**Robot vacuum and mop for flats and houses**

**Who and why**
- For an appliance brand that sells through retail chains. It owns the matching dock and reopens the price every autumn.
- Its customers want floors vacuumed and wet-mopped daily, edges included.

**Targets**
- Goes under furniture 115 mm high and through a 420 mm gap, brushes included; its body can turn round there.
- At most 4 kg.
- Rated 55 W from a 14.4 V battery; 70 minutes at that rating.
- Travels at 0.25 m/s and crosses sills 15 mm high with 30° bevels.
- Fan suction of 4 kPa; holds 350 ml of dust.
- Holds 40 ml of water, mops a strip 220 mm wide, and reaches within 10 mm of a wall on one side.
- On carpet, the mopping surface stays 7 mm above the wheels' footing.
- Finds its way in the dark, notices stairs and gives way to furniture.
- Dust, filter, brushes and mop cloths are handled without tools, the battery with a screwdriver.

**Environment**
- Indoors, 5 to 40 °C; hair, grit, water with detergent.

**The dock (fixed)**
- Two contacts, 22 × 9 mm, on 70 mm centres, 60.5 mm above the floor; 19 V, 1 A.
- Two guide pegs 54 mm apart, 36.5 mm up, in sockets of 24 × 13 mm; the refill nozzle is midway.
- Dust suction over an area 33 × 39 mm, its middle 100.5 mm to the robot's left and 48.5 mm up.

**Standards**
- IEC 60335-2-2; IEC 62133-2 for the battery.

**Volume and price**
- 50,000 a year.
- €120 ex works without dock, then 3% less each year.

**Our shop**
- Assembly lines, toolroom, injection presses, plastic welding, printing.
- Regular suppliers: die casting, sheet metal, turned and headed parts, powder metal, extrusions, springs, rubber, die-cut sheet, circuit boards, motors, battery packs.

The designer's answer:

**What the floor asks of the drives**

I plan for 3.6 kg, or 35 N. On a 30° bevel each drive wheel must give 35 × sin 30° × 0.035 / 2 = 0.31 N m with a 70 mm tyre. A mop pad pressed down with 5 N, at a friction of 0.8 and a mean radius of 44 mm, needs 0.18 N m. At 0.3 m/s the robot hits a chair leg with ½ × 3.6 × 0.3² = 0.16 J.

**A body that turns where it stands**

A square front would carry a wide roller into corners. But with corners 177 mm ahead and 177 mm aside it sweeps a 500 mm circle, and the gap is 420 mm. So the body is round, 350 mm across, with its wheels on the middle line and one caster ahead. The bumper's lower strip makes it about 354 mm.

A camera alone would save height but needs light. A lidar works in the dark and must see over the deck. The deck panels end at 84 mm and the turret at 104 mm, under the 115 mm limit. The turret slides back 0.8 mm and works a switch when it meets a low edge. Four cliff sensors watch the front rim.

Mops, fan and tank all sit behind the wheels. A steel block of 0.30 kg, 120 mm ahead of the axle, moves the centre of mass 0.30 × 120 / 3.6 = 10 mm forward, toward the caster.

**Mops that reach the wall and leave the carpet**

One round pad 220 mm across doesn't fit: from the roller's guard to the rear skin there are 147 mm. A flat pad fits, but 104 mm behind the middle the body is only 141 mm wide to each side, so it would miss 36 mm along a wall. Two spinning pads of 125 mm, 126 mm apart, mop 251 mm. The right one rides on an arm that swings 60° about a pivot 50 mm away. Its edge then lies 175 mm from the middle, 2 mm inside the bumper strip. A geared motor walks the arm round a toothed sector, and a spring lets a knock fold the mop back in.

Lift motors would add two more drives, which the price doesn't allow. Instead each mop's output gear holds a cam. Run backward, it raises the spindle 11 mm in 110° of turn, while a felt ring holds the spindle back. Raised pads stand 8.2 mm above the floor. Spring arms moulded into each mop disc yield 2.3 mm, so the pads follow the floor.

**One gear train, used five times**

Brushless drives would last longer, but €120 and the yearly cut favour brushed can motors and moulded spur gears. Wheels, mops and side brush share the same stages: 44/11 × 44/12 × 40/11 = 53:1.

A wheel motor of 6 W at 5,500 rpm gives 0.010 N m. Two stages would make 0.15 N m of that, too little for the sill. Three make 0.55 N m before losses, and I rate the wheel at 0.4 N m and 82 rpm, or 0.30 m/s. The mops are rated at 0.2 N m and 180 rpm.

Each axle runs in two sintered bushes, and the tyre's middle lies only 1.5 mm beyond them. The wheel arms let the wheels drop 27 mm, so that they keep pushing while the belly, 11 mm up, rides on a sill.

In this train the first and output gears are acetal, the motor pinions and second gears nylon, so that unlike plastics mesh. The swing motor's pinion is sintered steel, because its small flat must carry the torque.

**Roller, air and dust**

The roller lies between the wheels, 38 mm across, over a mouth 155 mm wide. A 12 W motor drives it at 6.5:1; I rate it at 1,200 rpm and 0.06 N m, which gives 3 N at the tips. The whole head pivots and follows the floor, rising up to 5 mm. A rubber duct joins it to the bin.

Air passes the bin and a pleated filter, then a bought 35 W fan rated at 5 kPa, and leaves through a grille at the rear right. The bin's plan at mid-height, 99 cm², times 4.3 cm of depth gives about 420 ml, or 390 ml without the room that the filter's sleeve takes. A film flap keeps the dirt in when the fan stops, and a channel leads from the bin to the dock's suction.

**Battery and electronics**

Four cells of 2.6 Ah in series store 37 Wh, or 41 minutes at 55 W. Two such strings make 75 Wh and 82 minutes. I buy the pack with its own protection board, as the battery standard suggests. Each motor driver limits its current, and the controller stops a jammed drive.

**Moulds and metal**

At 50,000 a year, moulding makes posts, ribs, ducts and seats in one shot. The large covers are ABS, with 2 mm walls in the chassis and 2.5 mm in the top shell. Gear cases of mops and side brush are glass-filled nylon, to keep the gears' distances. The bin is clear, smoked polycarbonate, and the tank polypropylene, which welds and stands detergent. Walls lean for release, and openings close on slopes of about 4° where the steel would otherwise rub.

There are 65 moulded shapes. At an assumed €8,000 a tool that is €10 a robot in the first year, which is why the gears are shared.

**Leads and hoses round things that move**

Leads to wheels and roller hang in loops. Those to the swinging mop keep near its pivot. Fan duct and emptying channel come down with the top shell, so hoses and rear leads run beside or under them. Leads to the top shell are long enough to be plugged before it is lowered.

**Building it and taking it apart**

Gearboxes, wheel modules and roller head are built on the bench and go into the chassis from above. Mop drives, fan, tank, rear face and main board follow, then the complete top shell on six screws from below, then the bumper.

The owner lifts the bin out under the lid and swings its filter door open. The roller guard unlatches, the side brush snaps off, and magnets hold the mop discs. Two screws free the battery cover.

**Check against the brief**

- Height: met, 104 mm. Gap: met, 375 mm over the turning side brush; to turn, the body needs 368 mm over its mop pads, with the right mop swung in.
- Mass: 3.6 kg is planned against 4 kg, but not shown; the pieces' masses must be summed and a robot weighed.
- Running time: met with a new pack, 82 minutes at 55 W; 70 minutes need 86% of its charge, so cold and ageing are to be tested. Power: not shown. Every drive motor and the fan at full rating make 74 W before motor losses and electronics, which leaves under an hour. The draw in normal cleaning must be worked out, and the fan slowed if it passes 55 W.
- Speed: met, 0.30 m/s. Sills: torque suffices with the mops raised; grip and belly contact to be tested.
- Suction: met at the fan, 5 kPa; at the roller, to be tested.
- Dust: met, about 390 ml. Water: met, about 45 ml up to the level sensor.
- Mopped strip: met, 251 mm over both pads, which stand 1 mm apart. Carpet: met, 8.2 mm.
- Wall: the right pad ends 2 mm inside the bumper strip; how close the robot steers is to be tested.
- Darkness and stairs: provided for, to be tested.
- Furniture: the bumper gives 4 mm and signals left or right. Its soft spring takes little of the 0.16 J; the end lugs take the rest, to be tested.
- Service: met. Dock: met by its fixed dimensions; docking to be tested.
- Temperature, dirt and both standards: to be tested. Price: not costed; parts, labour and tools must be set against €120 and the yearly 3% cut before release.

Some weak spots stay open. With the right mop out, a strip about 50 mm wide stays dry between the pads and needs a second pass; the route must include it, and the buyer has yet to be asked. A stalled wheel at its 1.1 N m peak puts 69 N on a nylon tooth, over 50 MPa at its root, and moist nylon yields at about 45 MPa. So the cut-off must be quick, and the wheels' 1.5 A limit must come down or the second gear take a stronger plastic. In the roller drive nylon runs on nylon; its motor pinion must become acetal. The block of steel is 8% of the mass. Charging at 0.85 A takes over six hours. There is no separate emergency stop; the power key acts through the controller, and whether IEC 60335-2-2 accepts that is still to be settled.

design.py (build123d, millimetres) builds the pieces and their assembly, and ends with product, the parts list, where each made piece names the folder of its shop programs. Its other words: bodies: what moves as one, the first standing still; joins: how the copies of a body hold; joints: a tree, each at 0 in the pose drawn; stops: copies that meet at the end of a range; couples: gears, screws, belts and cables; followers: pushed along until they touch; rolls: how it runs on the floor; springs: their two ends; cables: drawn only; order: each copy with the way it comes from, and how far; show: about six seconds of the product at work; along: threaded on before the wire is fixed; bends: pressed aside as the other moves; limbs: a latch, tab or flap that bends as part of its piece; yearly: how many are made in a year; spec: the ratings, loads, sizes and flows of such a product; drives: what moves each axis. Part 1 of 5:

FILE: design.py
"""Round robot vacuum and mop with a lidar turret. It drives toward -y; +x is its left side."""

import functools
import math

from build123d import *


# Moulding rules and screws
SHELL_WALL, WALL, THIN, DRAFT, STEEP = 2.5, 2, 1.8, 1, 0.6
SHUT_OFF, ROOT = 4, WALL / 2  # lean of the edges at which a mould's halves shut on each other; fillet where two walls meet
SCREWS = {"switch": (1.9, 1.5, 2), "small": (2.2, 1.7, 2.5), "module": (2.6, 2, 2.9), "shell": (2.9, 2.2, 3.3)}  # thread, pilot hole, clearance hole
SMALL_PILOT, SMALL_CLEAR = SCREWS["small"][1:]
PILOT, CLEAR = SCREWS["module"][1:]
SHELL_PILOT, SHELL_CLEAR = SCREWS["shell"][1:]
BOSS, LEAD, LAND = 5.2, 0.3, 2.6
TIGHT, SNUG, STRETCH = 0.08, 0.04, 0.95  # seats of knurled pins; seats of what is keyed or shut in; bore of a rubber sleeve against its seat
GATE_ROOM = 0.6  # free beside a mate's gate mark

# Body
BODY_R, SHOULDER_R, SHOULDER_Z, RIM_Z = 175, 172.3, 75, 83
BELLY_Z, MOP_FLOOR_Z, LEDGE_Z, SEAM_Z, DECK_Z, TOP_Z = 11, 21, 25, 26, 80.5, 84
SHELL_FRONT_Y, DECK_FRONT_R, SKIRT_Z, LEDGE_R, MOP_STEP_Y = 8, 156, 70, 164.5, 40
TOP_R, SEAM_Y, SEAM_KNEE_X, SEAM_SLANT, SEAM_GAP = 158, -45.5, 105, 23, 0.8
POST_TOP, POST_SEAT = 70, 68
SHELL_POSTS = [(155, 18), (-157, 37), (-80, -48.5), (77, -100), (42, 148), (-41, 122)]  # the last three lie under cover and mops
POST_D_TOP, POST_SOCKET, POST_FREE, POST_CLEAR = 6, 6.25, 7, 3.6  # the shell's posts; sockets that locate them and that leave them free; holes for their screws
DATUM_POST, SLOT_POST = SHELL_POSTS[2], SHELL_POSTS[0]  # one sets the shell's place, the other its turn
PANEL_SCREWS = [(-112, -88), (112, -88), (-48, -138), (48, -138), (-54, -54), (54, -54)]  # the last two back the lid's stop
CUP_FLOOR_Z = 75

# Turret, buttons and lid
TURRET_Y, TURRET_R, TURRET_RING_R, TURRET_TOP, CAP_EDGE_Z, POST_R = -49, 38, 44.2, 104, 98, 35.9
TURRET_POSTS, POST_D, PEG_D, POST_FOOT_Z = [15 + 60 * k for k in range(6)], 3.4, 2.6, 86.2
TURRET_SCREWS = [(x, y) for x in (-44, 44) for y in (-13, -88)]
TURRET_TRAVEL, TURRET_FOOT_Z, TURRET_FINGER = 0.8, 73.8, (-44, -38, 3)  # it gives way rearward, and its finger (x, y, diameter) works a switch
TURRET_SPRING, TURRET_SPRING_AT = (4, 0.4, 12), (43, -65, 78.3)  # outside, wire and fitted length; its front end
LIDAR_EARS, LIDAR_Z, LIDAR_EAR_Z = [(x, TURRET_Y + y) for x in (-30, 30) for y in (-29, 29)], 68, 72
BUTTON_Y, BUTTON_L, BUTTON_W, BUTTON_PITCH, KEY_BOARD_Z, KEY_BOARD_SCREW_X = -126, 51, 17, 25, 70.4, 32
HINGE_X, HINGE_Y, HINGE_Z, HINGE_W, HINGE_R, LID_OPEN = 70, -55, 78.5, 10, 18, 102
HINGE_T, HINGE_PIN_L, HINGE_GAP = 5, 18, 2
FELT_H, FELT_T = 4, 3  # brake in the gap behind each hinge arm

# Bumper
BUMPER_FOOT_Z, BUMPER_FLANGE_R, BUMPER_TRAVEL, RAIL_R, RAIL_TOP, RAIL_END = 22, 161, 4, 177.5, 29, 85
BUMPER_SCREWS, BUMPER_SCREW_R, BUMPER_RIB, TONGUE_W = [0, -42.5, 42.5, -85, 85], 172.4, 33, 4.8
BUMPER_REST = 60  # a second pair of ribs carries it behind its centre of mass
BUMPER_YAW, BUMPER_LUG = 0.68, (164, 168.5, -8.7, -6.5)  # it also swings about its tongue; a lug at each end of the strip limits both moves
FOOT_EASE, FOOT_EASE_Z = 0.8, 23.5  # chamfer on the bumper's foot, over the fillet behind the strip's lip
FRONT_WINDOW, SIDE_WINDOW, SIDE_WINDOW_AT = (62, 33, 52), (50, 27, 53.5), -76  # width, height, middle above the floor
CLIFF_ANGLES, CLIFF_R, CLIFF_Z = [-76, -21, 21, 76], 159.3, 22.5
LEAF_Y, LEAF_W, LEAF_T, LEAF_SCREWS = -159.5, 7, 0.4, [(-8, -162.4), (8, -162.4)]
LEAF_TOP = LEDGE_Z + LEAF_W + 0.1
CLAMP_W = 6.4  # of the straps that hold pivots down
SWITCH_Z, SWITCH_HOLE_X, SWITCH_HINGE, SWITCH_LIFT = 65, 3.25, (-5.4, 5.3, 2.9), 12.5
DROP_SWITCH_AT = (126, -33.4, 62.5)  # under the wheel hood, where the arm reaches it near full drop

# Rear face
REAR_PANEL = (-97, 121, 73)  # from x, to x, top
REAR_WINDOW, CONTACT, CONTACT_X = (101, 17, 60.5), (22, 9), 35
GRILLE, GRILLE_SLOTS, GRILLE_PITCH, FLAP = (-89, -63, 30), 9, 4, (84, 117, 29, 68)
FLAP_ROOT, FLAP_AT, FLAP_GATE_Z = 46, 144.5, 39  # height above which the flap bends out to the dock, its bearing, and its gate mark
PORT_Z, PORT_PITCH, PORT_W, PORT_H = 36.5, 27, 24, 13
REAR_SCREWS = [(-47, 160), (47, 160)]

# Spur gears: module and teeth
FINE, COARSE, SHIFT, BACKLASH = 0.6, 0.8, 0.3, 0.12
PINION_T, FIRST_T, FIRST_PINION_T, SECOND_T, SECOND_PINION_T, OUTPUT_T, IDLER_T, ROLLER_T, SECTOR_T = 11, 44, 12, 44, 11, 40, 28, 18, 36
SECOND_U = COARSE * (SECOND_PINION_T + OUTPUT_T) / 2
FIRST_U = SECOND_U + FINE * (FIRST_PINION_T + SECOND_T) / 2
MOTOR_U = FIRST_U + FINE * (PINION_T + FIRST_T) / 2
CASE_DEPTH, CASE_FLOOR, PIN_BORE, PIN_SEAT = 13, 2.2, 2.2, 1.98  # each gear pin is shut in between two blind holes
PIN_GUIDE, PIN_SLOT = 2.05, 2.35  # in the cup, the second pin's hole is long toward the first, as cup and plate shrink differently
CASE_SCREWS, CASE_EARS = [(28.8, 16.5), (28.8, -16.5), (64, 0)], [(14, -22.5), (-20, -12), (46, 20.5)]
CASE_OUTLINE = [(0, 0, 19.3), (28.8, -16.5, 4.2), (MOTOR_U, 0, 14.7), (28.8, 16.5, 4.2)]
MOTOR_D, MOTOR_SCREW_V = 24.4, 8.5
MOTORS = {"Wheel motor": (31, 0), "Mop motor": (25, 180), "Roller motor": (35, -100)}  # length of the can, and where its socket points

# Drive wheels
WHEEL_D, WHEEL_W, WHEEL_X, RIM_D, TREAD_BLOCKS = 70, 21, 107, 58, 18
AXLE_Z, ARM_X, ARM_SLOPE, ARM_DROP = WHEEL_D / 2, 131, 13, 26
ARM_PIVOT, ARM_ANCHOR = (57.3, 18.3), (66, -18.6)  # along and across the arm
ANCHOR_EAR_T, ANCHOR_EAR_ROOT = 3, (58.5, -4.5, 8)  # the spring twists this ear for good: its thickness, and the circle that it grows from
WHEEL_WELL, HOOD_Z, HOOD_TOP = (106, 147.2, -43.9, 37), 24, 74
HOOD_SCREWS, SPRING_X, SPRING_POST_Y, SADDLES_X = [(153.5, 0), (100.5, 35)], 138, 30, (107.5, 150.3)
AXLE_D, AXLE_L, HEX, HEX_H = 6, 30, 8, 2.5
KNURL_D, KNURL_L = 5.6, 7.7  # the tip is stepped down, so that its knurl (5.85) passes the bushes
MUDGUARD, HOOD_FRONT_Y, HOOD_MOUTH_Y, SPACER_L = (36.8, 38.4, -15, 65), -43.6, -26, 2  # radii, and from and to above the level

# Caster, battery, weight and small units
CASTER_Y, CASTER_WELL_D, CASTER_TRAIL, CASTER_D, CASTER_W, CASTER_ROOF, CASTER_TOP = -128, 54, 7, 22, 24, 34, 54.7
COVER, COVER_SCREWS = (-71, 83, -106, -51), [(-33.5, -101.5), (33.5, -101.5)]
COVER_TONGUES_X = (-40, 45)
BATTERY, BATTERY_AT, BATTERY_Z, BATTERY_ROOF = (136, 38, 38), (1.5, -75), 13.2, 51.8
LEAD_BAY, LEAD_X, BATTERY_NOTCH = (64, 78, -86, -57.5), 73, (68, 77, -71, -58.5)  # room for the slack of the battery's leads, and their way in
BATTERY_PLUG = (-78.5, 38)  # y and z of the socket on the pack's end
WEIGHT, WEIGHT_AT, WEIGHT_Z, WEIGHT_PITCH, WEIGHT_HOLE = (52, 25, 30), (57, -120), 24, 32, 3.5
CARPET_AT, SPEAKER_AT, PUMP_AT, WALL_SENSOR_POST = (-37, -137), (105, -90), (61, 145), (-160, -13)
BOARD_Z, BOARD_SCREWS = 58.5, [(-52, -76), (62, -68), (-30, -89), (62, -89)]
BOARD_T, BOARD_CORNER, BOARD_HOLE = 1.6, 1, 3
BOARD_OUTLINE = [(-68, -62), (-68, -98), (-44, -98), (-44, -128), (66, -128), (69, -125), (69, -92), (92, -92), (92, -62)]
SOCKETS = {  # right-angle sockets: middle of the mouth, the way it faces, pitch, pins
    "wall": (-57, -98, 270, 1.25, 3), "right cliff": (-49.5, -98, 270, 1.25, 3), "swing": (-47, -62, 90, 1.25, 6), "right mop": (-37, -62, 90, 2, 2),
    "fan": (-24, -62, 90, 2, 7), "battery": (-6, -62, 90, 3, 3), "lidar": (8, -62, 90, 1.25, 4), "dock": (16, -62, 90, 1.25, 3),
    "charge": (24, -62, 90, 2, 2), "pump": (31.5, -62, 90, 1.25, 2), "left mop": (39, -62, 90, 2, 2), "roller": (50, -62, 90, 2, 2),
    "left cliff": (78, -62, 90, 1.25, 3), "left wheel": (92, -74, 0, 2, 6), "left drop": (92, -86, 0, 1.25, 2), "speaker": (69, -119, 0, 1.25, 2),
    "left bumper": (58, -128, 270, 1.25, 2), "front left cliff": (48, -128, 270, 1.25, 3), "obstacle": (-8, -128, 270, 1.25, 4),
    "carpet": (-20, -128, 270, 1.25, 3), "front right cliff": (-28, -128, 270, 1.25, 3), "right bumper": (-39, -128, 270, 1.25, 2),
    "right drop": (-68, -94, 180, 1.25, 2), "side brush": (-68, -87.5, 180, 2, 2), "right wheel": (-68, -76, 180, 2, 6), "keys": (40, -103, 270, 1.25, 5),
    "turret": (-56.5, -62, 90, 1.25, 2), "level": (69, -109.5, 0, 1.25, 3),
}
BATTERY_SOCKET_PEG = (SOCKETS["battery"][0], SOCKETS["battery"][1] - 4.6)  # Molex Micro-Fit 3.0
KEY_SOCKET = (22, 11, 90, 1.25, 5)  # under the key board

# Side brush and mops
BRUSH_AT, BRUSH_CASE_TURN, BRUSH_ARMS_APART, BRUSH_PEG, MOUND_Z = (-109, -94), -28, 47, 6.5, 15.5
MOP_X, MOP_Y, MOP_CASE_TURN, PAD_D, PAD_HUB_D, MOP_LIFT, LIFT_TURN = 63, 104, {1: -10, -1: 183}, 125, 35, 11, 110
MOP_MOTOR_TURN = {1: 180, -1: 0}  # the left motor's socket looks outward, away from the emptying channel
CASE_Z = 29  # underside of the upright gear cases
PLATE_Z = CASE_Z + CASE_FLOOR + CASE_DEPTH
SWING_AT, SWING, SWING_PINION_TURN, SWING_POST = (-86, 60), 60, 130, (-41.1, 104)
SWING_RAILS, SECTOR_SPAN = [(34.5, 52, 150), (66.5, 55, 126)], (115, 205)  # radius, from and to about the pivot; the sector's teeth
SWING_HOOK, SWING_ANCHOR, SWING_HOOK_Z, SWING_SPRING = (-99.6, 63.1), (-97, -10), 35, (4.5, 0.5)  # ends, outside and wire of its spring
SWING_NOZZLE, SHOE_D, SHOE_T, SHOE_SCREWS = (-43.9, 90.6), 36, 1.6, [(0, 10), (0, -10)]
SWING_SEAT, SWING_PLAY = 4.5, 0.1  # under the swing motor; either side of the arm
SLOT_AT, SLOT_TURN, HOOD_TIE, HOOD_TIE_Z = (-88, 57), 67, (-116, 56), 20.4
DRAINS = [(11, 164), (143, 43), (-143, 43)]
CAM_D, CROSS_PIN_Z, SPINDLE_FOOT_Z = 11, 59, 17
DRAG_WIRE, DRAG_SPAN, DRAG_LEG, DRAG_TIP, DRAG_Z = 1.2, 10.8, 15, 4, 26.1  # hairpin that presses the felt on the spindle
NOZZLES = {(36, 92): 90, (96, 131): -35}  # the left mop's feed and the tank's overflow, and where their barbs point

# Swing motor: an N20 gear motor
SWING_W = 12  # width
SWING_H = 10  # thickness over the flats
SWING_GEARS = 9  # gearbox length
SWING_CAN = 15  # motor length behind the gearbox
SWING_BACK = 32  # length behind the front, terminals or encoder included
SWING_SHAFT = 3  # shaft diameter
SWING_FLAT = 2.5  # shaft over its flat
SWING_SHAFT_L = 10  # shaft length from the front
SWING_BOSS = 4  # boss round the shaft, diameter
SWING_BOSS_H = 0.8  # boss height
SWING_APART = 9  # the two M1.6 threads, centre to centre
SWING_ENCODER = 12  # width of the encoder's board

# Roller head
ROLLER_Y, ROLLER_Z, ROLLER_D, CHAMBER_R, CHAMBER = -13, 19, 38, 20.8, (-79, 77)
HEAD_Z, HEAD_PIVOT_Y, HEAD_PIVOT_Z, HEAD_FLOAT, HEAD_DROP, TRUNNION_X = 14, 34, 17, 6, 1.4, 70
GUARD, GUARD_Z, MOUTH, LATCHES_X, BAR_SCREWS_X = (-84, 97, -41, 28), 4.5, (-78, 77, -28, 1), (-42, 52), (-44, 6, 56)
ROLLER_MOTOR_U, ROLLER_MOTOR_TURN, ROLLER_CASE_DEPTH, ROLLER_IDLER_TURN = 37, 130, 9, 34

# Bin and air way
WELL_FLOOR_Z, WELL_TOP_Z, LATCH_Z = 27, 72, 75.6
WELL_FLOOR, WELL_TOP = (84, 32, 80.6, 130), (100, 1, 83, 155)  # half width, front y, rear y, x + y of the cut corners
WELL_EARS = [(x, y) for side in (-1, 1) for x, y in ((side * 62, -6), (side * 50, 90))]
INLET, INLET_Z, DUCT_LENGTH, FILTER, FILTER_Z = (80, 24), 49, 14, (86, 32, 9), 51
DOOR_W, DOOR_SILL_Z, DOOR_HINGE, DOOR_PIN_D, DOOR_OPEN = 94, 31, (18.2, -3.3), 2, 94.5  # the hinge above and behind the filter's middle
OUTLET, OUTLET_X, OUTLET_Z = (19, 22), 75, 49  # the bin's port to the dock, halfway up its left rear corner
FAN_AT, FAN_D, FAN_Z, FAN_H, FAN_EARS = (0, 122), 64, 26, 26, [(-22, 93), (22, 93), (27, 147)]
FAN_INLET_D, GASKET_D, GASKET_T = 26, 36, 2
FAN_DUCT_Z, FAN_DUCT_TOP, CHANNEL_Z, CHANNEL_START, CHANNEL_TURN = 53, 70, 59, (80, 66.5), 13.5
CHANNEL_SIDE, CHANNEL_ROOF = -14.2, 8.8  # from the channel's axis
CHANNEL_SECTIONS = {-24: (20.6, -26.5, 12), 1.5: (20.3, -26.2, 12), 13.7: (19, -11.8, 5), 34: (14.3, -11.6, 5), 95: (13.6, -10.9, 5)}  # inner side, floor and a corner: it climbs over the left mop's case
COLLAR_X, COLLAR_Z, COLLAR, COLLAR_LEAN, COLLAR_GAP = 96.4, 57.4, (22, 17), 6, 1.4  # the channel's end wedges down on a gasket there
TANK, TANK_Z, TANK_TOP, TANK_EARS = [(107, 45), (161, 45), (151, 75), (116, 75), (107, 66)], 27, 75, [(102, 54), (148, 80.5)]


def sin(angle):
    return math.sin(math.radians(angle))


def cos(angle):
    return math.cos(math.radians(angle))


def polar(radius, angle):
    """A place on the floor plan; the angle runs from the nose toward the left side."""
    return radius * sin(angle), -radius * cos(angle)


def heading(a, b):
    return math.degrees(math.atan2(b[1] - a[1], b[0] - a[0]))


def wall_r(z):
    return BODY_R - (z - SEAM_Z) * (BODY_R - SHOULDER_R) / (SHOULDER_Z - SEAM_Z)


def both_sides(points):
    return [(side * x, y) for side in (1, -1) for x, y in points]


def spot(plane, u, v=0, w=0):
    return plane.from_local_coords((u, v, w))


def flat_spots(plane, points):
    return [tuple(spot(plane, *p))[:2] for p in points]


def upright_case(at, turn):
    """Frame of a gear case that stands motor up: x from output to motor, z down from the motor plate."""
    return Plane((*at, PLATE_Z), x_dir=(cos(turn), sin(turn), 0), z_dir=(0, 0, -1))


def crossing(a, ra, b, rb):
    """The point at ra from a and rb from b, to the right of the line from a to b."""
    gap = math.dist(a, b)
    turn = math.degrees(math.atan2(b[1] - a[1], b[0] - a[0]) - math.acos((ra**2 + gap**2 - rb**2) / (2 * ra * gap)))
    return a[0] + ra * cos(turn), a[1] + ra * sin(turn)


ARMS = {side: Plane((side * ARM_X, 0, AXLE_Z), x_dir=(0, -cos(ARM_SLOPE), sin(ARM_SLOPE)), z_dir=(side, 0, 0)) for side in (1, -1)}
_, PIVOT_Y, PIVOT_Z = spot(ARMS[1], *ARM_PIVOT)
_, ANCHOR_Y, ANCHOR_Z = spot(ARMS[1], *ARM_ANCHOR)
BRUSH_CASE = upright_case(BRUSH_AT, BRUSH_CASE_TURN)
MOP_CASES = {side: upright_case((side * MOP_X, MOP_Y), turn) for side, turn in MOP_CASE_TURN.items()}
SWING_CENTRES = COARSE * (SECTOR_T + SECOND_PINION_T) / 2
SWING_PINION_AT = (SWING_AT[0] + SWING_CENTRES * cos(SWING_PINION_TURN), SWING_AT[1] + SWING_CENTRES * sin(SWING_PINION_TURN))
ROLLER_CASE = Plane((CHAMBER[1] + 2 * WALL, ROLLER_Y, ROLLER_Z), x_dir=(0, cos(ROLLER_MOTOR_TURN), sin(ROLLER_MOTOR_TURN)), z_dir=(1, 0, 0))
IDLER_AT = tuple(COARSE * (IDLER_T + ROLLER_T) / 2 * f(-ROLLER_IDLER_TURN) for f in (cos, sin))
CLUSTER_AT = crossing(IDLER_AT, COARSE * (IDLER_T + SECOND_PINION_T) / 2, (ROLLER_MOTOR_U, 0), FINE * (PINION_T + SECOND_T) / 2)
ROLLER_OUTLINE = [(0, 0, 10.3), (*IDLER_AT, 14.3), (*CLUSTER_AT, 16.1), (ROLLER_MOTOR_U, 0, 14)]
ROLLER_MOTOR_CLOCK = 65
ROLLER_CASE_SCREWS, ROLLER_CASE_MOUNTS = [(19.5, 8), (41, 8.6)], [(-39, 20.5), (13.5, 20.5)]  # mounts: y and z on the head
WELL_LEAN = math.degrees(math.atan2(WELL_FLOOR[1] - WELL_TOP[1], WELL_TOP_Z - WELL_FLOOR_Z))
CHANNEL = Plane((*CHANNEL_START, CHANNEL_Z), x_dir=(-cos(CHANNEL_TURN), sin(CHANNEL_TURN), 0), z_dir=(sin(CHANNEL_TURN), cos(CHANNEL_TURN), 0))
COLLAR_AT = (COLLAR_X, (166.5 - COLLAR_X * sin(145)) / -cos(145), COLLAR_Z)
CHANNEL_END = Plane(COLLAR_AT, x_dir=(cos(145), sin(145), 0), z_dir=(*polar(cos(COLLAR_LEAN), 145), -sin(COLLAR_LEAN)))
REARWARD = Plane((0, 0, 0), x_dir=(1, 0, 0), z_dir=(0, -1, 0))  # sketches in x and z; heights on it are -y


def well_size(z):
    return [a + (b - a) * (z - WELL_FLOOR_Z) / (WELL_TOP_Z - WELL_FLOOR_Z) for a, b in zip(WELL_FLOOR, WELL_TOP)]


INLET_PLANE = Plane((0, well_size(INLET_Z)[1], INLET_Z), x_dir=(1, 0, 0), z_dir=(0, -cos(WELL_LEAN), -sin(WELL_LEAN)))
FILTER_PLANE = Plane((0, well_size(FILTER_Z)[2], FILTER_Z), x_dir=(-1, 0, 0), z_dir=(0, WELL_TOP_Z - WELL_FLOOR_Z, WELL_FLOOR[2] - WELL_TOP[2]))
CORNER_RISE = (WELL_TOP[3] - WELL_FLOOR[3]) / (WELL_TOP_Z - WELL_FLOOR_Z)
CORNER_PLANE = Plane((OUTLET_X, well_size(OUTLET_Z)[3] - OUTLET_X, OUTLET_Z), x_dir=(-1, 1, 0), z_dir=(1, 1, -CORNER_RISE))


def radial(angle, z):
    """Sketch plane through the body's axis that looks outward at that angle."""
    return Plane((0, 0, z), x_dir=(cos(angle), sin(angle), 0), z_dir=(*polar(1, angle), 0))


# Sketches


def rect(x0, x1, y0, y1, r=0):
    with BuildSketch() as sketch:
        with Locations(((x0 + x1) / 2, (y0 + y1) / 2)):
            RectangleRounded(abs(x1 - x0), abs(y1 - y0), r) if r else Rectangle(abs(x1 - x0), abs(y1 - y0))
    return sketch.sketch


def window(width, height, r=0, at=(0, 0)):
    return rect(at[0] - width / 2, at[0] + width / 2, at[1] - height / 2, at[1] + height / 2, r)


def outline(points, r=0):
    """A polygon with corners rounded to r; a third number rounds that one corner."""
    corners = [p[:2] for p in points]
    area = sum(a[0] * b[1] - a[1] * b[0] for a, b in zip(corners, corners[1:] + corners[:1]))
    with BuildSketch() as sketch:
        Polygon(*(corners if area > 0 else corners[::-1]), align=None)
        if r:
            fillet(sketch.vertices(), r)
        for x, y, *corner in points:
            if corner:
                fillet(sketch.vertices().sort_by_distance((x, y, 0))[0], corner[0])
    return sketch.sketch


def disc(d, *places):
    with BuildSketch() as sketch:
        with Locations(*(places or [(0, 0)])):
            Circle(d / 2)
    return sketch.sketch


def rib(a, b, thickness=1.4):
    """Plan of a straight rib from a to b."""
    return Pos((a[0] + b[0]) / 2, (a[1] + b[1]) / 2) * Rot(0, 0, heading(a, b)) * window(math.dist(a, b), thickness)


def hexagon(across):
    return outline([(across / 2 / cos(30) * cos(60 * k), across / 2 / cos(30) * sin(60 * k)) for k in range(6)])


def sector(r0, r1, a0, a1):
    """Part of a ring on the floor plan."""
    with BuildSketch() as sketch:
        with BuildLine():
            for r in (r0, r1):
                ThreePointArc(polar(r, a0), polar(r, (a0 + a1) / 2), polar(r, a1))
            for a in (a0, a1):
                Line(polar(r0, a), polar(r1, a))
        make_face()
    return facing_up(sketch.sketch)


def facing_up(sketch):
    return Sketch([face if face.normal_at().Z > 0 else -face for face in sketch.faces()])


def hull(circles, less=0):
    """The taut outline round circles (x, y, radius), listed anticlockwise."""
    pairs = list(zip(circles, circles[1:] + circles[:1]))
    normals = [math.degrees(math.atan2(b[1] - a[1], b[0] - a[0]) - math.acos((a[2] - b[2]) / math.dist(a[:2], b[:2]))) for a, b in pairs]
    on = lambda c, turn: (c[0] + (c[2] - less) * cos(turn), c[1] + (c[2] - less) * sin(turn))
    with BuildSketch() as sketch:
        with BuildLine():
            for k, (a, b) in enumerate(pairs):
                before, after = normals[k - 1], normals[k]
                ThreePointArc(on(a, before), on(a, before + (after - before) % 360 / 2), on(a, after))
                Line(on(a, after), on(b, after))
        make_face()
    return facing_up(sketch.sketch)


def teeth(module, count, turn=0):
    """Involute spur teeth of 20 degrees; pinions are shifted out and wheels in."""
    shift = SHIFT if count < 20 else -SHIFT
    pitch = module * count / 2
    base, root, tip = pitch * cos(20), pitch - (1.25 - shift) * module, pitch + (0.95 + shift) * module
    involute = lambda r: math.tan(a := math.acos(min(base / r, 1))) - a
    half = lambda r: math.degrees((module * (math.pi / 2 + 2 * shift * math.tan(math.radians(20))) - BACKLASH / 2) / (2 * pitch) + involute(pitch) - involute(r))
    start = max(base, root)
    radii = (start, start + 0.45 * (tip - start), tip)
    at = lambda r, way, k: (r * cos(a := turn + k * 360 / count + way * half(r)), r * sin(a))
    edges = []
    for k in range(count):
        gap = [at(start, 1, k), *([at(root, 1, k), at(root, -1, k + 1)] if start > root else []), at(start, -1, k + 1)]
        edges += [Edge.make_three_point_arc(*[at(r, -1, k) for r in radii]), Edge.make_line(at(tip, -1, k), at(tip, 1, k))]
        edges += [Edge.make_three_point_arc(*[at(r, 1, k) for r in radii[::-1]]), *(Edge.make_line(a, b) for a, b in zip(gap, gap[1:]))]
    return facing_up(Face(Wire(edges)))


def strip(line, thickness, radius):
    """Section of a bent strip along its middle line; radius is that of the inside of the bends."""
    with BuildSketch() as sketch:
        with BuildLine():
            FilletPolyline(*line, radius=radius + thickness / 2)
        trace(line_width=thickness)
    return facing_up(sketch.sketch)


# Features


def pad(profile, z0, z1, draft=DRAFT, on=Plane.XY, mode=Mode.ADD):
    """Extrudes a sketch from z0 to z1; its walls lean in by the draft as they go."""
    solid = extrude(profile, abs(z1 - z0), dir=(0, 0, 1), taper=draft, mode=Mode.PRIVATE)
    solid = on.offset(z0).location * (solid if (solid.center().Z > 0) == (z1 > z0) else solid.mirror(Plane.XY))
    return solid if mode == Mode.PRIVATE else add(solid, mode=mode)


def pocket(profile, z0, z1, draft=DRAFT, on=Plane.XY):
    pad(profile, z0, z1, draft, on, Mode.SUBTRACT)


def prism(profile, z0, z1, draft=0, on=Plane.XY):
    return pad(profile, z0, z1, draft, on, Mode.PRIVATE)


def turned(points, *places, on=Plane.XY, mode=Mode.ADD):
    """Revolves a section of (radius, z) about the upright through each place."""
    solid = revolve(Plane.XZ * outline(points), Axis.Z, mode=Mode.PRIVATE)
    copies = [on.location * Pos(*p) * solid for p in places or [(0, 0)]]
    if mode != Mode.PRIVATE:
        add(copies, mode=mode)
    return copies


def spun(points, *place):
    return turned(points, *place, mode=Mode.PRIVATE)[0]


def boss(places, z0, z1, d=BOSS, draft=STEEP, on=Plane.XY, mode=Mode.ADD):
    """Round posts from z0 to their tip of diameter d at z1."""
    return turned([(0, z0), (d / 2 + abs(z1 - z0) * math.tan(math.radians(draft)), z0), (d / 2, z1), (0, z1)], *places, on=on, mode=mode)


def post(*row):
    """One boss, as a solid of its own."""
    return boss(*row, mode=Mode.PRIVATE)[0]


def pegs(places, z0, z1, d, on=Plane.XY):
    """Pins that grip on a straight land at their root and taper from there."""
    way = math.copysign(1, z1 - z0)
    turned([(0, z0), (d / 2, z0), (d / 2, z0 + way * LAND), (d / 2 - 0.1, z1), (0, z1)], *places, on=on)


def bosses(*table):
    """A table of posts, each row as for boss()."""
    add([solid for row in table for solid in boss(*row, mode=Mode.PRIVATE)])


def hole(places, z0, z1, d, lead=0, draft=None, on=Plane.XY, mode=Mode.SUBTRACT, land=LAND):
    """Holes that open at z0, with a lead-in, and end at z1 with diameter d; unless a draft is given, they narrow to a straight land."""
    way, depth = math.copysign(1, z1 - z0), abs(z1 - z0)
    land = land if draft is None and depth > land + lead + 0.1 else 0
    mouth = d / 2 + (depth - land - lead) * math.tan(math.radians(STEEP if land else draft or 0))
    rim = [(mouth + lead, z0), (mouth, z0 + way * lead)] if lead else [(mouth, z0)]
    return turned([(0, z0), *rim, *([(d / 2, z1 - way * land)] if land else []), (d / 2, z1), (0, z1)], *places, on=on, mode=mode)


def holes(*table):
    """A table of holes, each row as for hole()."""
    cut(*[solid for row in table for solid in hole(*row, mode=Mode.PRIVATE)])


def slot(at, turn, z0, z1, width, length, lead):
    """A long hole that opens at z0, with a lead-in, and points the way of turn."""
    with BuildSketch() as plan:
        with Locations(at):
            SlotOverall(length + 2 * lead, width + 2 * lead, rotation=turn)
    mouth = prism(plan.sketch, z0, z0 + math.copysign(lead, z1 - z0), 45)
    floor = mouth.faces().sort_by(Axis.Z)[0 if z1 < z0 else -1]
    cut(mouth, extrude(floor, abs(z1 - z0) - lead, mode=Mode.PRIVATE))


def pilot(places, z0, z1, d=PILOT, on=Plane.XY):
    hole(places, z0, z1, d, LEAD, on=on)


def countersinks(places, z0, z1, head=4.6, d=SMALL_CLEAR):
    """Clearance holes from z0 up to z1, for flush heads on the underside."""
    turned([(0, z0), (head / 2, z0), (d / 2, z0 + (head - d) / 2 + 0.1), (d / 2, z1), (0, z1)], *places, mode=Mode.SUBTRACT)


def cut(*solids):
    add(list(solids), mode=Mode.SUBTRACT)


def keep(solid):
    add(solid, mode=Mode.INTERSECT)


def lofted(*sections):
    """A ruled solid through (sketch, z) sections."""
    return loft([Plane.XY.offset(z) * sketch for sketch, z in sections], ruled=True, mode=Mode.PRIVATE)


def slab(x0, x1, y0, y1, z0, z1):
    return prism(rect(x0, x1, y0, y1), z0, z1)


def beyond(plane, at=0):
    """All that lies on the far side of a plane."""
    return prism(window(500, 500), at, at + 250, on=plane)


def rounded(solid, radius, mouth):
    """The room of a cup with its corners rounded; the rim of its open end, at height mouth, stays sharp."""
    return solid.fillet(radius, [edge for edge in solid.edges() if abs(edge.center().Z - mouth) > 0.01 and is_corner(solid, edge)])


def coved(solid, radius, floor):
    """The room of a cup with a fillet all round its floor."""
    return solid.fillet(radius, solid.edges().filter_by_position(Axis.Z, floor - 0.01, floor + 0.01))


def is_corner(solid, edge):
    """Whether two faces of the solid meet there at an angle that points outward."""
    first, *other = [face.normal_at(edge @ 0.5) for face in solid.faces() if edge in face.edges()]
    return bool(other) and first.get_angle(other[0]) > 20 and not solid.solid().is_inside(edge @ 0.5 + (first - other[0]) * 0.05)


def rooted(wall, floor, radius, way=1):
    """A wall or post that rises (1) or hangs (-1) from a floor, with a fillet round its root."""
    both = slab(-200, 200, -200, 200, floor, floor - way * 30) + wall
    ground = both.faces().filter_by_position(Axis.Z, floor - 0.01, floor + 0.01).sort_by(SortBy.AREA)[-1]
    root = [edge for wire in ground.inner_wires() for edge in wire.edges()]
    return both.fillet(radius, root) - (slab(-201, 201, -201, 201, floor, floor - way * 31) - wall)


AXIS = [(0, 0)]


# The skin


@functools.cache
def belly(inset, top):
    """The body from its underside, taken in by inset, up to top."""
    lean = inset * 0.3
    with BuildPart() as body:
        nose = [(159 - inset, MOP_FLOOR_Z + 2 * lean), (159 - inset, top)] if inset else [(159, MOP_FLOOR_Z), (159, LEDGE_Z - WALL, 0.8), (LEDGE_R, LEDGE_Z - WALL), (LEDGE_R, LEDGE_Z), (0, LEDGE_Z)]
        turned([(0, BELLY_Z + inset), (143 - lean, BELLY_Z + inset, 12), *nose, *([(0, top)] if inset else [])])
        tail = spun([(0, BELLY_Z + inset), (149 - lean, BELLY_Z + inset, 12), (BODY_R - 2 * inset, 23.5 + 0.05 * inset), (BODY_R - 2 * inset, top), (0, top)])
        add(tail & beyond(Plane((0, SHELL_FRONT_Y + inset, SEAM_Z), x_dir=(1, 0, 0), z_dir=(0, cos(STEEP), sin(STEEP)))))
        step = [(128 + lean, MOP_STEP_Y - inset, 10), (190, 79 - inset), (190, 190)]
        over_mops = prism(outline(step + [(-x, *rest) for x, *rest in step[::-1]]), BELLY_Z - 1, MOP_FLOOR_Z + inset, 5)
        cut(rounded(over_mops, ROOT + inset, BELLY_Z - 1))
        turned([(0, BELLY_Z - 1), (47 + inset, BELLY_Z - 1), (33 + lean, MOUND_Z + inset, 15), (0, MOUND_Z + inset)], BRUSH_AT, mode=Mode.SUBTRACT)
    return body.part


def side_section(inset, foot):
    """Side wall, shoulder and the dished rim that runs round the top, as (radius, z)."""
    return [(wall_r(foot) - inset, foot), (SHOULDER_R - inset, SHOULDER_Z), (171.3 - inset, RIM_Z - inset, max(1.6 - inset, 0.4)), (168 - inset / 4, RIM_Z - inset, 3), (160, DECK_Z - inset, 6)]


@functools.cache
def drum(inset, foot=15):
    return spun([(0, foot), *side_section(inset, foot), (0, DECK_Z - inset)])


@functools.cache
def shell_body(inset):
    with BuildPart() as body:
        add(drum(inset))
        keep(prism(rect(-190, 190, SHELL_FRONT_Y - 0.3 + inset, 190), 15, 90, STEEP))
        turned([(0, 15), (DECK_FRONT_R + (DECK_Z - 15) * sin(SHUT_OFF) - inset, 15), (DECK_FRONT_R - inset, DECK_Z - inset), (0, DECK_Z - inset)])
    return body.part


def well_plan(z, grow):
    half, front, rear, corner = well_size(z)
    half, front, rear, corner = half + 1.06 * grow, front - grow / cos(WELL_LEAN), rear + grow, corner + 1.52 * grow
    left = [(half, front), (half, corner - half), (corner - rear, rear)]
    return left + [(-x, y) for x, y in left[::-1]]


def well_body(grow, top=WELL_TOP_Z):
    """The room of the bin well, with every wall moved out by grow."""
    return lofted(*[(outline(well_plan(z, grow)), z) for z in (WELL_FLOOR_Z - grow, top)])


def seam_side(way):
    """The floor plan behind (1) or before (-1) the seam between lid and front panel."""
    y = SEAM_Y + way * SEAM_GAP / 2
    left = [(SEAM_KNEE_X, y, 20), (SEAM_KNEE_X + 80 * cos(SEAM_SLANT), y + 80 * sin(SEAM_SLANT)), (180, way * 180)]
    return outline(left + [(-x, *rest) for x, *rest in left[::-1]])


def rear_opening(less=0):
    x0, x1, top = REAR_PANEL
    return outline([(x0 - 0.5 + less, 15), (x1 + 0.5 - less, 15), (x1 - 0.3 - less, top - less, 6), (x0 + 0.3 + less, top - less, 6)])


def cover_plan(grow):
    x0, x1, y0, y1 = COVER
    return rect(x0 - grow, x1 + grow, y0 - grow, y1 + grow, 4 + grow)


def cover_opening():
    """With room for the gate mark on the cover's left edge."""
    return facing_up(cover_plan(0.3) + window(2 * GATE_ROOM, 4, at=(COVER[1], (COVER[2] + COVER[3]) / 2)))


def battery_plan(grow):
    return window(BATTERY[0] + 2 * grow, BATTERY[1] + 2 * grow, 5 + grow, BATTERY_AT)


def battery_room(grow):
    """Plan of the battery's pocket with the bay for its leads."""
    x0, x1, y0, y1 = LEAD_BAY
    return facing_up(battery_plan(1 + grow) + rect(x0, x1 + grow, y0 - grow, y1 + grow, 1 + grow))


def mop_slot(width):
    """The way of the right mop's spindle as it swings out, and that of its nozzle."""
    with BuildSketch() as sketch:
        for centre, start, turn, across in ((SLOT_AT, (-MOP_X, MOP_Y), SLOT_TURN, width), (SWING_AT, SWING_NOZZLE, SWING, 8)):
            with BuildLine(mode=Mode.PRIVATE) as way:
                CenterArc(centre, math.dist(centre, start), heading(centre, start), turn)
            SlotArc(way.edges()[0], across)
    return facing_up(sketch.sketch)


def curved_rib(r0, r1, a0, a1, z0, z1):
    """A drafted wall on part of a ring; the angles run from the x axis."""
    lean = abs(z1 - z0) * sin(STEEP)
    section = outline([(r0, z0), (r1, z0), (r1 - lean, z1), (r0 + lean, z1)])
    return Rot(0, 0, a0) * revolve(Plane.XZ * section, Axis.Z, a1 - a0, mode=Mode.PRIVATE)


def cliff_place(angle):
    return Plane((*polar(CLIFF_R, angle), 0), x_dir=(cos(angle), sin(angle), 0), z_dir=(0, 0, 1))


def cliff_seats():
    return [prism(window(20.25, 7.65), 31.5, CLIFF_Z, STEEP, cliff_place(angle)) for angle in CLIFF_ANGLES]


CLAMP_SCREWS = both_sides([(x, PIVOT_Y - 7) for x in SADDLES_X])
TRUNNION_SCREWS, HEAD_STOP_SCREW = both_sides([(TRUNNION_X + 10, HEAD_PIVOT_Y)]), (7, -47)
WEIGHT_SCREWS = [(WEIGHT_AT[0] + way * WEIGHT_PITCH / 2, WEIGHT_AT[1]) for way in (-1, 1)]
EAR_SCREWS = flat_spots(BRUSH_CASE, CASE_EARS) + flat_spots(MOP_CASES[1], CASE_EARS)
HEAD_STOP_Z, SADDLE_TOP, WALL_SENSOR_Z, EXHAUST_EARS = 26.8, PIVOT_Z + 1.6, 42, [(-54, 126.5)]
CLAMPS = [  # screw, seat, the way the strap points, and the side on which a fence keeps it from turning
    *[(at, HEAD_PIVOT_Z + 2.1, 180 * (at[0] > 0), -1 if at[0] > 0 else 1) for at in TRUNNION_SCREWS],
    (HEAD_STOP_SCREW, HEAD_STOP_Z, 180, 1),
    *[(at, SADDLE_TOP, 90, 1 if at[0] > 0 else -1) for at in CLAMP_SCREWS],
]
MODULE_Y, MODULE_FOOT_Z, CASTER = -146, 44, [(0, CASTER_Y)]
SWING_POST_TOP = CASE_Z + CASE_FLOOR + 2 * SWING_PLAY
REAR_FLOOR_SCREWS = FAN_EARS + EXHAUST_EARS + TANK_EARS + REAR_SCREWS
FLOOR_RIBS = [  # from, to, top
    ((27, WEIGHT_AT[1]), (102, WEIGHT_AT[1]), 22), ((77, -100), (77, -112), 22), ((77, -100), (92, -98), 22), ((105, -76), (107.5, -67), 22),
    ((-27, -122), (-100, -122), 21), ((-52, -96), (-52, -140), 21), ((-80, -48.5), (-107.5, -63), 22), ((77.5, -69.5), (107.5, -67), 22),
    ((0, 41), (0, 170), 25), ((-22, 41), (-22, 170), 25), ((22, 41), (22, 170), 25), ((-62, 62), (98, 62), 25), ((-41, 122), (118, 122), 25), ((130, 45), (130, 110), 25),
]
COAMING_TIES = [(SHELL_POSTS[0], WHEEL_WELL[1] + 1.2, 8), *[((side * x, y), side * (WHEEL_WELL[0] - 1.2), 4.6) for side in (1, -1) for x, y in HOOD_SCREWS[1:]]]  # post, x of the wall, width
DECK_RIBS = [((44, -88), (126.5, -88)), ((44, -88), (48, -147)), ((101, 18), (155, 18)), ((50, 90), (42, 148)), ((50, 90), (112, 112))]
MODULE_SCREWS = both_sides([(15, MODULE_Y + 4.5)])


def clamp_fence(at, seat, turn, side, foot=10):
    """An upstand beside a pivot clamp's tail, tied to the screw's boss."""
    plane, edge = Plane((*at, 0), x_dir=(cos(turn), sin(turn), 0), z_dir=(0, 0, 1)), CLAMP_W / 2 + 0.1
    draft = (seat - foot) * sin(STEEP)
    return [prism(rect(-3, 2, side * (edge - draft), side * (edge + 1.2 + draft)), foot, seat + 1.6, STEEP, plane), prism(rect(-1, 1, side * 2, side * (edge + 0.7)), foot, seat, STEEP, plane)]

def chassis_fittings():
    """What stands on the chassis' floor."""
    x0, x1, y0, y1 = WHEEL_WELL
    coaming = [(ARM_X - 3, y0 - 2.2), (x0 - 2.2, y0 - 2.2), (x0 - 2.2, y1 + 2.2), (x1 + 2.2, y1 + 2.2), (x1 + 2.2, -30), (x1 + 0.1, -30), (x1 + 0.1, y1 + 0.1), (x0 - 0.1, y1 + 0.1), (x0 - 0.1, y0 - 0.1), (ARM_X - 3, y0 - 0.1)]
    end, floor = SECTOR_SPAN[1], BELLY_Z + WALL
    with BuildPart() as inside:
        add((belly(1, 30) - belly(4, 31)) & prism(cover_plan(WALL), 10, 25))  # ledge for the battery cover
        add(rooted(prism(battery_room(1.9), 10, BATTERY_ROOF + WALL, STEEP), floor + WALL, ROOT))
        add([rooted(prism(outline([(side * x, y) for x, y in coaming]), 10, HOOD_Z, STEEP), floor, ROOT) for side in (1, -1)])
        add([rooted(post(*row), foot, ROOT) for foot, *row in (
            (floor, CASTER, 10, CASTER_ROOF + WALL, CASTER_WELL_D + 3.4, DRAFT),
            (CASTER_ROOF + WALL, CASTER, CASTER_ROOF, CASTER_TOP, 14),
            (MOP_FLOOR_Z + WALL, [PUMP_AT], 10, 35, 23.4),
            (floor - 0.1, [SPEAKER_AT], 10, 26, 31.4),
            (floor - 0.1, [CARPET_AT], 10, 27, 20.4),
            (MOUND_Z + WALL, [BRUSH_AT], 10, 21.5, 36, 3),
        )])
        add([prism(window(4, 8, at=(side * (TRUNNION_X + 3), HEAD_PIVOT_Y)), 10, HEAD_PIVOT_Z + 2.1, DRAFT) for side in (1, -1)])
        add([prism(window(4, 10, at=(side * SADDLES_X[0], PIVOT_Y - 1)), 10, SADDLE_TOP, DRAFT) for side in (1, -1)])
        add([prism(rib(a, b), 10, top, STEEP) for a, b, top in FLOOR_RIBS])
        add([prism(rib(at, (x, at[1]), width), 10, HOOD_Z, STEEP) for at, x, width in COAMING_TIES])
        add([wall for clamp in CLAMPS if abs(clamp[0][0]) < ARM_X for wall in clamp_fence(*clamp)])
        add([rooted(Pos(*SWING_AT) * curved_rib(r - 0.8, r + 0.8, a0, a1, MOP_FLOOR_Z, CASE_Z - SWING_PLAY), MOP_FLOOR_Z + WALL, 0.8) for r, a0, a1 in SWING_RAILS])  # the right mop's case slides on these
        add(prism(Pos(*SWING_AT) * Rot(0, 0, end) * outline([(8, -0.03), (13, -0.03), (13, 1.6), (11.4, 1.6), (11.4, 7), (9.6, 7), (9.6, 1.6), (8, 1.6)]), MOP_FLOOR_Z, CASE_Z - 0.5, STEEP))  # stops the swing sector
        add([prism(window(23.6, 10.8, 1.5), 10, 31, STEEP, cliff_place(angle)) for angle in CLIFF_ANGLES])
        bosses(
            (BOARD_SCREWS, BATTERY_ROOF + 1, BOARD_Z, 4.6),
            (MODULE_SCREWS, CASTER_ROOF + 1, MODULE_FOOT_Z),
            (COVER_SCREWS, 10, 25, 6),
            (SHELL_POSTS, 10, POST_TOP + 1.8, 9.8),
            ([SWING_POST], 10, CASE_Z + 3, 5),
            (WEIGHT_SCREWS, 10, WEIGHT_Z, 7),
            (EAR_SCREWS, 10, CASE_Z),
            (REAR_FLOOR_SCREWS, 10, 30),
            (TRUNNION_SCREWS, 10, HEAD_PIVOT_Z + 2.1),
            ([HEAD_STOP_SCREW], 10, HEAD_STOP_Z),
            (both_sides(HOOD_SCREWS), 10, HOOD_Z),
            ([SWING_AT], 10, SWING_POST_TOP, 5.6),
            ([SWING_ANCHOR], 10, SWING_HOOK_Z),
            (NOZZLES, 10, 26, 6.4),
            (both_sides([(SADDLES_X[0], PIVOT_Y - 7)]), 10, SADDLE_TOP),
        )
        keep(belly(1, 99))
    return inside.part


def make_chassis():
    floor, rear_floor, under_ledge, over_strip = BELLY_Z + WALL, MOP_FLOOR_Z + WALL, LEDGE_Z - WALL, BUMPER_FOOT_Z + 0.15
    x0, x1, y0, y1 = WHEEL_WELL
    wheel_opening = [(x0, y0), (ARM_X + 3, y0), (ARM_X + 9, y0 - 11), (x1, y0 - 11), (x1, y1), (x0, y1)]  # its front edge stops the arm
    notch = (BUMPER_LUG[0] - 2.3, 170, BUMPER_LUG[2], BUMPER_LUG[3] + BUMPER_TRAVEL)  # its ends stop the bumper both ways; sideways there is room
    room = belly(WALL, 40)
    under_step = [edge for edge in room.edges() if edge.center().Y > MOP_STEP_Y - 5 and edge.center().Z < floor + 0.1 and is_corner(room, edge)]
    tabs = [(168, 0.8, 4), (168, BUMPER_RIB - 3, BUMPER_RIB + 3), (169, 64, 70.5), (167.8, 82.5, 91)]  # radius, from and to
    with BuildPart() as chassis:
        add(belly(0, SEAM_Z))
        cut(room.fillet(ROOT, under_step))
        add([prism(sector(160, r, side * a0, side * a1), over_strip, LEDGE_Z) for side in (1, -1) for r, a0, a1 in tabs])  # carry the bumper
        add([wall for clamp in CLAMPS if abs(clamp[0][0]) > ARM_X for wall in clamp_fence(*clamp, LEDGE_Z)])
        add([prism(window(4, 10, at=(side * SADDLES_X[1], PIVOT_Y - 1)), LEDGE_Z, SADDLE_TOP, DRAFT) for side in (1, -1)])
        pad(rect(-1.5, 1.5, LEAF_Y + LEAF_T / 2, CASTER_Y - 28), 22, LEAF_TOP, STEEP)  # backs the bumper spring
        bosses((LEAF_SCREWS, under_ledge, LEAF_TOP), ([WALL_SENSOR_POST], LEDGE_Z, WALL_SENSOR_Z), (both_sides([(SADDLES_X[1], PIVOT_Y - 7)]), LEDGE_Z, SADDLE_TOP))
        add(chassis_fittings())
        pocket(rect(-TONGUE_W / 2 - 0.12, TONGUE_W / 2 + 0.12, -170, LEAF_Y + 0.2), BUMPER_FOOT_Z, LEDGE_Z, 0)  # guides the bumper's tongue
        cut(*[slab(side * notch[0], side * notch[1], *notch[2:], BUMPER_FOOT_Z, LEDGE_Z) for side in (1, -1)])
        # openings from below
        cut(prism(cover_opening(), 5, 25) - room)
        cut(
            coved(prism(battery_room(0), 10, BATTERY_ROOF, STEEP), ROOT, BATTERY_ROOF),
            coved(post(CASTER, 10, CASTER_ROOF, CASTER_WELL_D - 0.4, DRAFT), ROOT, CASTER_ROOF),
            coved(post([BRUSH_AT], 10, 19.5, 32, 3), ROOT, 19.5),
            *[prism(rect(x - 6.3, x + 6.3, COVER[3] - 3, COVER[3] + 2.5), floor, floor + 3) for x in COVER_TONGUES_X],
            *[prism(outline([(side * x, y) for x, y in wheel_opening], 1.5), 5, HOOD_Z - 1.2) for side in (1, -1)],
            prism(rect(GUARD[0] - 1, GUARD[1] + 1, GUARD[2] - 2, GUARD[3] + 1, 3), 5, floor + 0.1),
            *[prism(rect(x - 13, x + 13, 20, 37.6, 1), 5, floor + 0.1) for x in LATCHES_X],
            prism(mop_slot(26), 15, rear_floor),
            prism(rect(*BATTERY_NOTCH, 1.5), BATTERY_ROOF + WALL, BATTERY_ROOF),
        )
        boss([HOOD_TIE], MOP_FLOOR_Z, HOOD_TIE_Z, 6.5, 45)
        countersinks([HOOD_TIE], HOOD_TIE_Z, rear_floor)
        cliff = [(window(21.5, 8.6, 1), 5, CLIFF_Z - 1.5, 3), (window(17, 5.6, 1), 20, CLIFF_Z, 0)]
        cut(*[prism(*step, cliff_place(angle)) for angle in CLIFF_ANGLES for step in cliff], *cliff_seats())
        holes(
            (CASTER, CASTER_ROOF, CASTER_ROOF + 6, 10 - TIGHT, LEAD),
            (SHELL_POSTS, 10, POST_SEAT, 6.4, 0, STEEP),
            (SHELL_POSTS, POST_SEAT, POST_TOP, POST_CLEAR),
            ([BRUSH_AT], 19.5, 21.5, 16),
            ([CARPET_AT], 10, 20, 16.6, 0, 2),
            ([CARPET_AT], 20, 21, 14),
            ([(MOP_X, MOP_Y)], 20, 24, 18),
            (NOZZLES, 20, 26, 3.1),
            (DRAINS, 10, 24, 2, 0, STEEP),
            (COVER_SCREWS, floor, 23.5, SHELL_PILOT, LEAD),
        )
        # seats and pilot holes from above
        cut(
            rounded(prism(disc(27.6, SPEAKER_AT), 22.5, 10, 1) & belly(WALL + 0.2, 40), ROOT, 22.5),
            *[prism(hull([(PIVOT_Y, PIVOT_Z, 1.55), (PIVOT_Y, PIVOT_Z + 4, 1.7)]), x - 2.5, x + 2.5, on=Plane.YZ) for x, _ in CLAMP_SCREWS],
            *[prism(hull([(HEAD_PIVOT_Y, HEAD_PIVOT_Z, 2.1), (HEAD_PIVOT_Y, HEAD_PIVOT_Z + 4, 2.25)]), side * (TRUNNION_X + 0.5), side * (TRUNNION_X + 5.5), on=Plane.YZ) for side in (1, -1)],
        )
        holes(
            (CASTER, CASTER_TOP, CASTER_TOP - 6, 10 - TIGHT, LEAD),
            (CASTER, CASTER_TOP - 6, CASTER_ROOF + 6, 8, 0, DRAFT),
            ([CARPET_AT], 27, 21, 16.7, LEAD),
            ([SPEAKER_AT], 26, 22.5, 28.1, LEAD),
            ([PUMP_AT], 35, rear_floor + 0.2, 20.2, LEAD),
            ([DATUM_POST], POST_TOP + 1.8, POST_TOP, POST_SOCKET, 0.6),  # lead the top shell's posts in
            ([at for at in SHELL_POSTS if at not in (DATUM_POST, SLOT_POST)], POST_TOP + 1.8, POST_TOP, POST_FREE, 0.6),
            (BOARD_SCREWS, BOARD_Z, BATTERY_ROOF + 1.2, SMALL_PILOT, LEAD),
            ([SWING_ANCHOR], SWING_HOOK_Z, SWING_HOOK_Z - 7, PILOT, LEAD),
            (MODULE_SCREWS, MODULE_FOOT_Z, CASTER_ROOF + WALL, PILOT, LEAD),
            (WEIGHT_SCREWS, WEIGHT_Z, 14.5, SHELL_PILOT, LEAD),
            (EAR_SCREWS[:3], CASE_Z, 19.5, PILOT, LEAD),
            (EAR_SCREWS[3:], CASE_Z, MOP_FLOOR_Z + 1.2, PILOT, LEAD),
            ([WALL_SENSOR_POST], WALL_SENSOR_Z, LEDGE_Z + 0.5, PILOT, LEAD),
            (REAR_FLOOR_SCREWS, 30, rear_floor - 0.3, PILOT, LEAD),
            (TRUNNION_SCREWS, HEAD_PIVOT_Z + 2.1, BELLY_Z + 1.3, PILOT, LEAD),
            ([HEAD_STOP_SCREW], HEAD_STOP_Z, floor, PILOT, LEAD),
            (both_sides(HOOD_SCREWS), HOOD_Z, 17, PILOT, LEAD),
            ([SWING_AT], SWING_POST_TOP, rear_floor - 0.3, PILOT, LEAD),
            (CLAMP_SCREWS, SADDLE_TOP, LEDGE_Z - 0.7, PILOT, LEAD),
            (LEAF_SCREWS, LEAF_TOP, LEDGE_Z - 0.8, PILOT, LEAD),
        )
        slot(SLOT_POST, heading(DATUM_POST, SLOT_POST), POST_TOP + 1.8, POST_TOP, POST_SOCKET, POST_FREE, 0.6)
    return chassis.part


def make_battery_cover():
    with BuildPart() as cover:
        add(belly(0, SEAM_Z))
        cut(belly(WALL, 40))
        keep(prism(cover_plan(0), 5, 25))
        hole([(0, CASTER_Y)], 5, 25, CASTER_WELL_D + 4.6)
        pocket(rect(-54, 67, -94, -61, 1.5), BELLY_Z, BELLY_Z + 0.3, 0)  # bed for the rating label
        for x in COVER_TONGUES_X:  # hook over the chassis' floor, and carry the battery's weight at the rear
            pad(rect(x - 6, x + 6, COVER[3] - 1.2, COVER[3]), BELLY_Z + WALL, BELLY_Z + WALL + 1.6, 0)
            pad(rect(x - 6, x + 6, COVER[3], COVER[3] + 1.7), BELLY_Z + WALL + 0.1, BELLY_Z + WALL + 1.6, 0)
        countersinks(COVER_SCREWS, BELLY_Z, BELLY_Z + WALL, 5.8, SHELL_CLEAR)
    return cover.part


def bumper_switch_place(side):
    """The switch lies flat with its lever outward, so placed that the bumper's rib stays on the lever as it slides."""
    angle = side * BUMPER_RIB
    return Location((*polar(151.8, angle), SWITCH_Z), (0, 0, angle + 180)) * Pos(-4 if side > 0 else -0.5, 0)


def drop_switch_place(side):
    x, y, z = DROP_SWITCH_AT
    return Location((side * x, y, z), (0, 0, 180))


def turret_switch_place():
    """The turret's finger rests on the lever 6 from its hinge, so that its short travel is enough."""
    x, y, d = TURRET_FINGER
    return Location((x, y, SWITCH_Z), (0, 0, 180)) * Rot(0, 0, SWITCH_LIFT) * Pos(-6, -d / 2 - 0.25) * Rot(0, 0, -SWITCH_LIFT) * Pos(-SWITCH_HINGE[0], -SWITCH_HINGE[1])


def switch_seat(place, ceiling):
    """Pad, pin and screw boss for a microswitch that hangs from a ceiling."""
    z = place.position.Z
    seat = Plane(place).offset(-z)
    pad(rect(-5.25, SWITCH_HOLE_X, -1.5, 1.5), ceiling + 1, z + 5.8, on=seat)
    boss([(SWITCH_HOLE_X, 0)], ceiling + 1, z + 5.8, 4, on=seat)
    pegs([(-SWITCH_HOLE_X, 0)], z + 5.8, z + 0.8, 1.9, seat)
    pilot([(SWITCH_HOLE_X, 0)], z + 5.8, z + 10.7, SCREWS["switch"][1], seat)


def turret_slot(x, y, d):
    """Room for a post of the turret over its travel."""
    return hull([(x, y, d / 2), (x, y + TURRET_TRAVEL, d / 2)])


def spring_trough(side, grow=0):
    (x, y, _), (d, _, length) = TURRET_SPRING_AT, TURRET_SPRING
    return rect(side * x - d / 2 - 0.25 - grow, side * x + d / 2 + 0.25 + grow, y - 2.2 - grow, y + length + grow)


SWITCH_PLACES = [f(side) for f in (bumper_switch_place, drop_switch_place) for side in (1, -1)] + [turret_switch_place()]
KEY_BOARD_SCREWS = both_sides([(KEY_BOARD_SCREW_X, BUTTON_Y)])


def under_skirt(front):
    """The gap between the shell's flanks, from that y rearward; the bumper hides it."""
    return prism(rect(-DECK_FRONT_R - 5.2, DECK_FRONT_R + 5.2, front, SHELL_FRONT_Y + 8), 15, SKIRT_Z, SHUT_OFF)


def latch_notch(rear):
    """The bin's latch catches here, under the deck."""
    return prism(rect(-NOSE_W / 2 - 2, NOSE_W / 2 + 2, -6, rear), WELL_TOP_Z, LATCH_Z, SHUT_OFF)
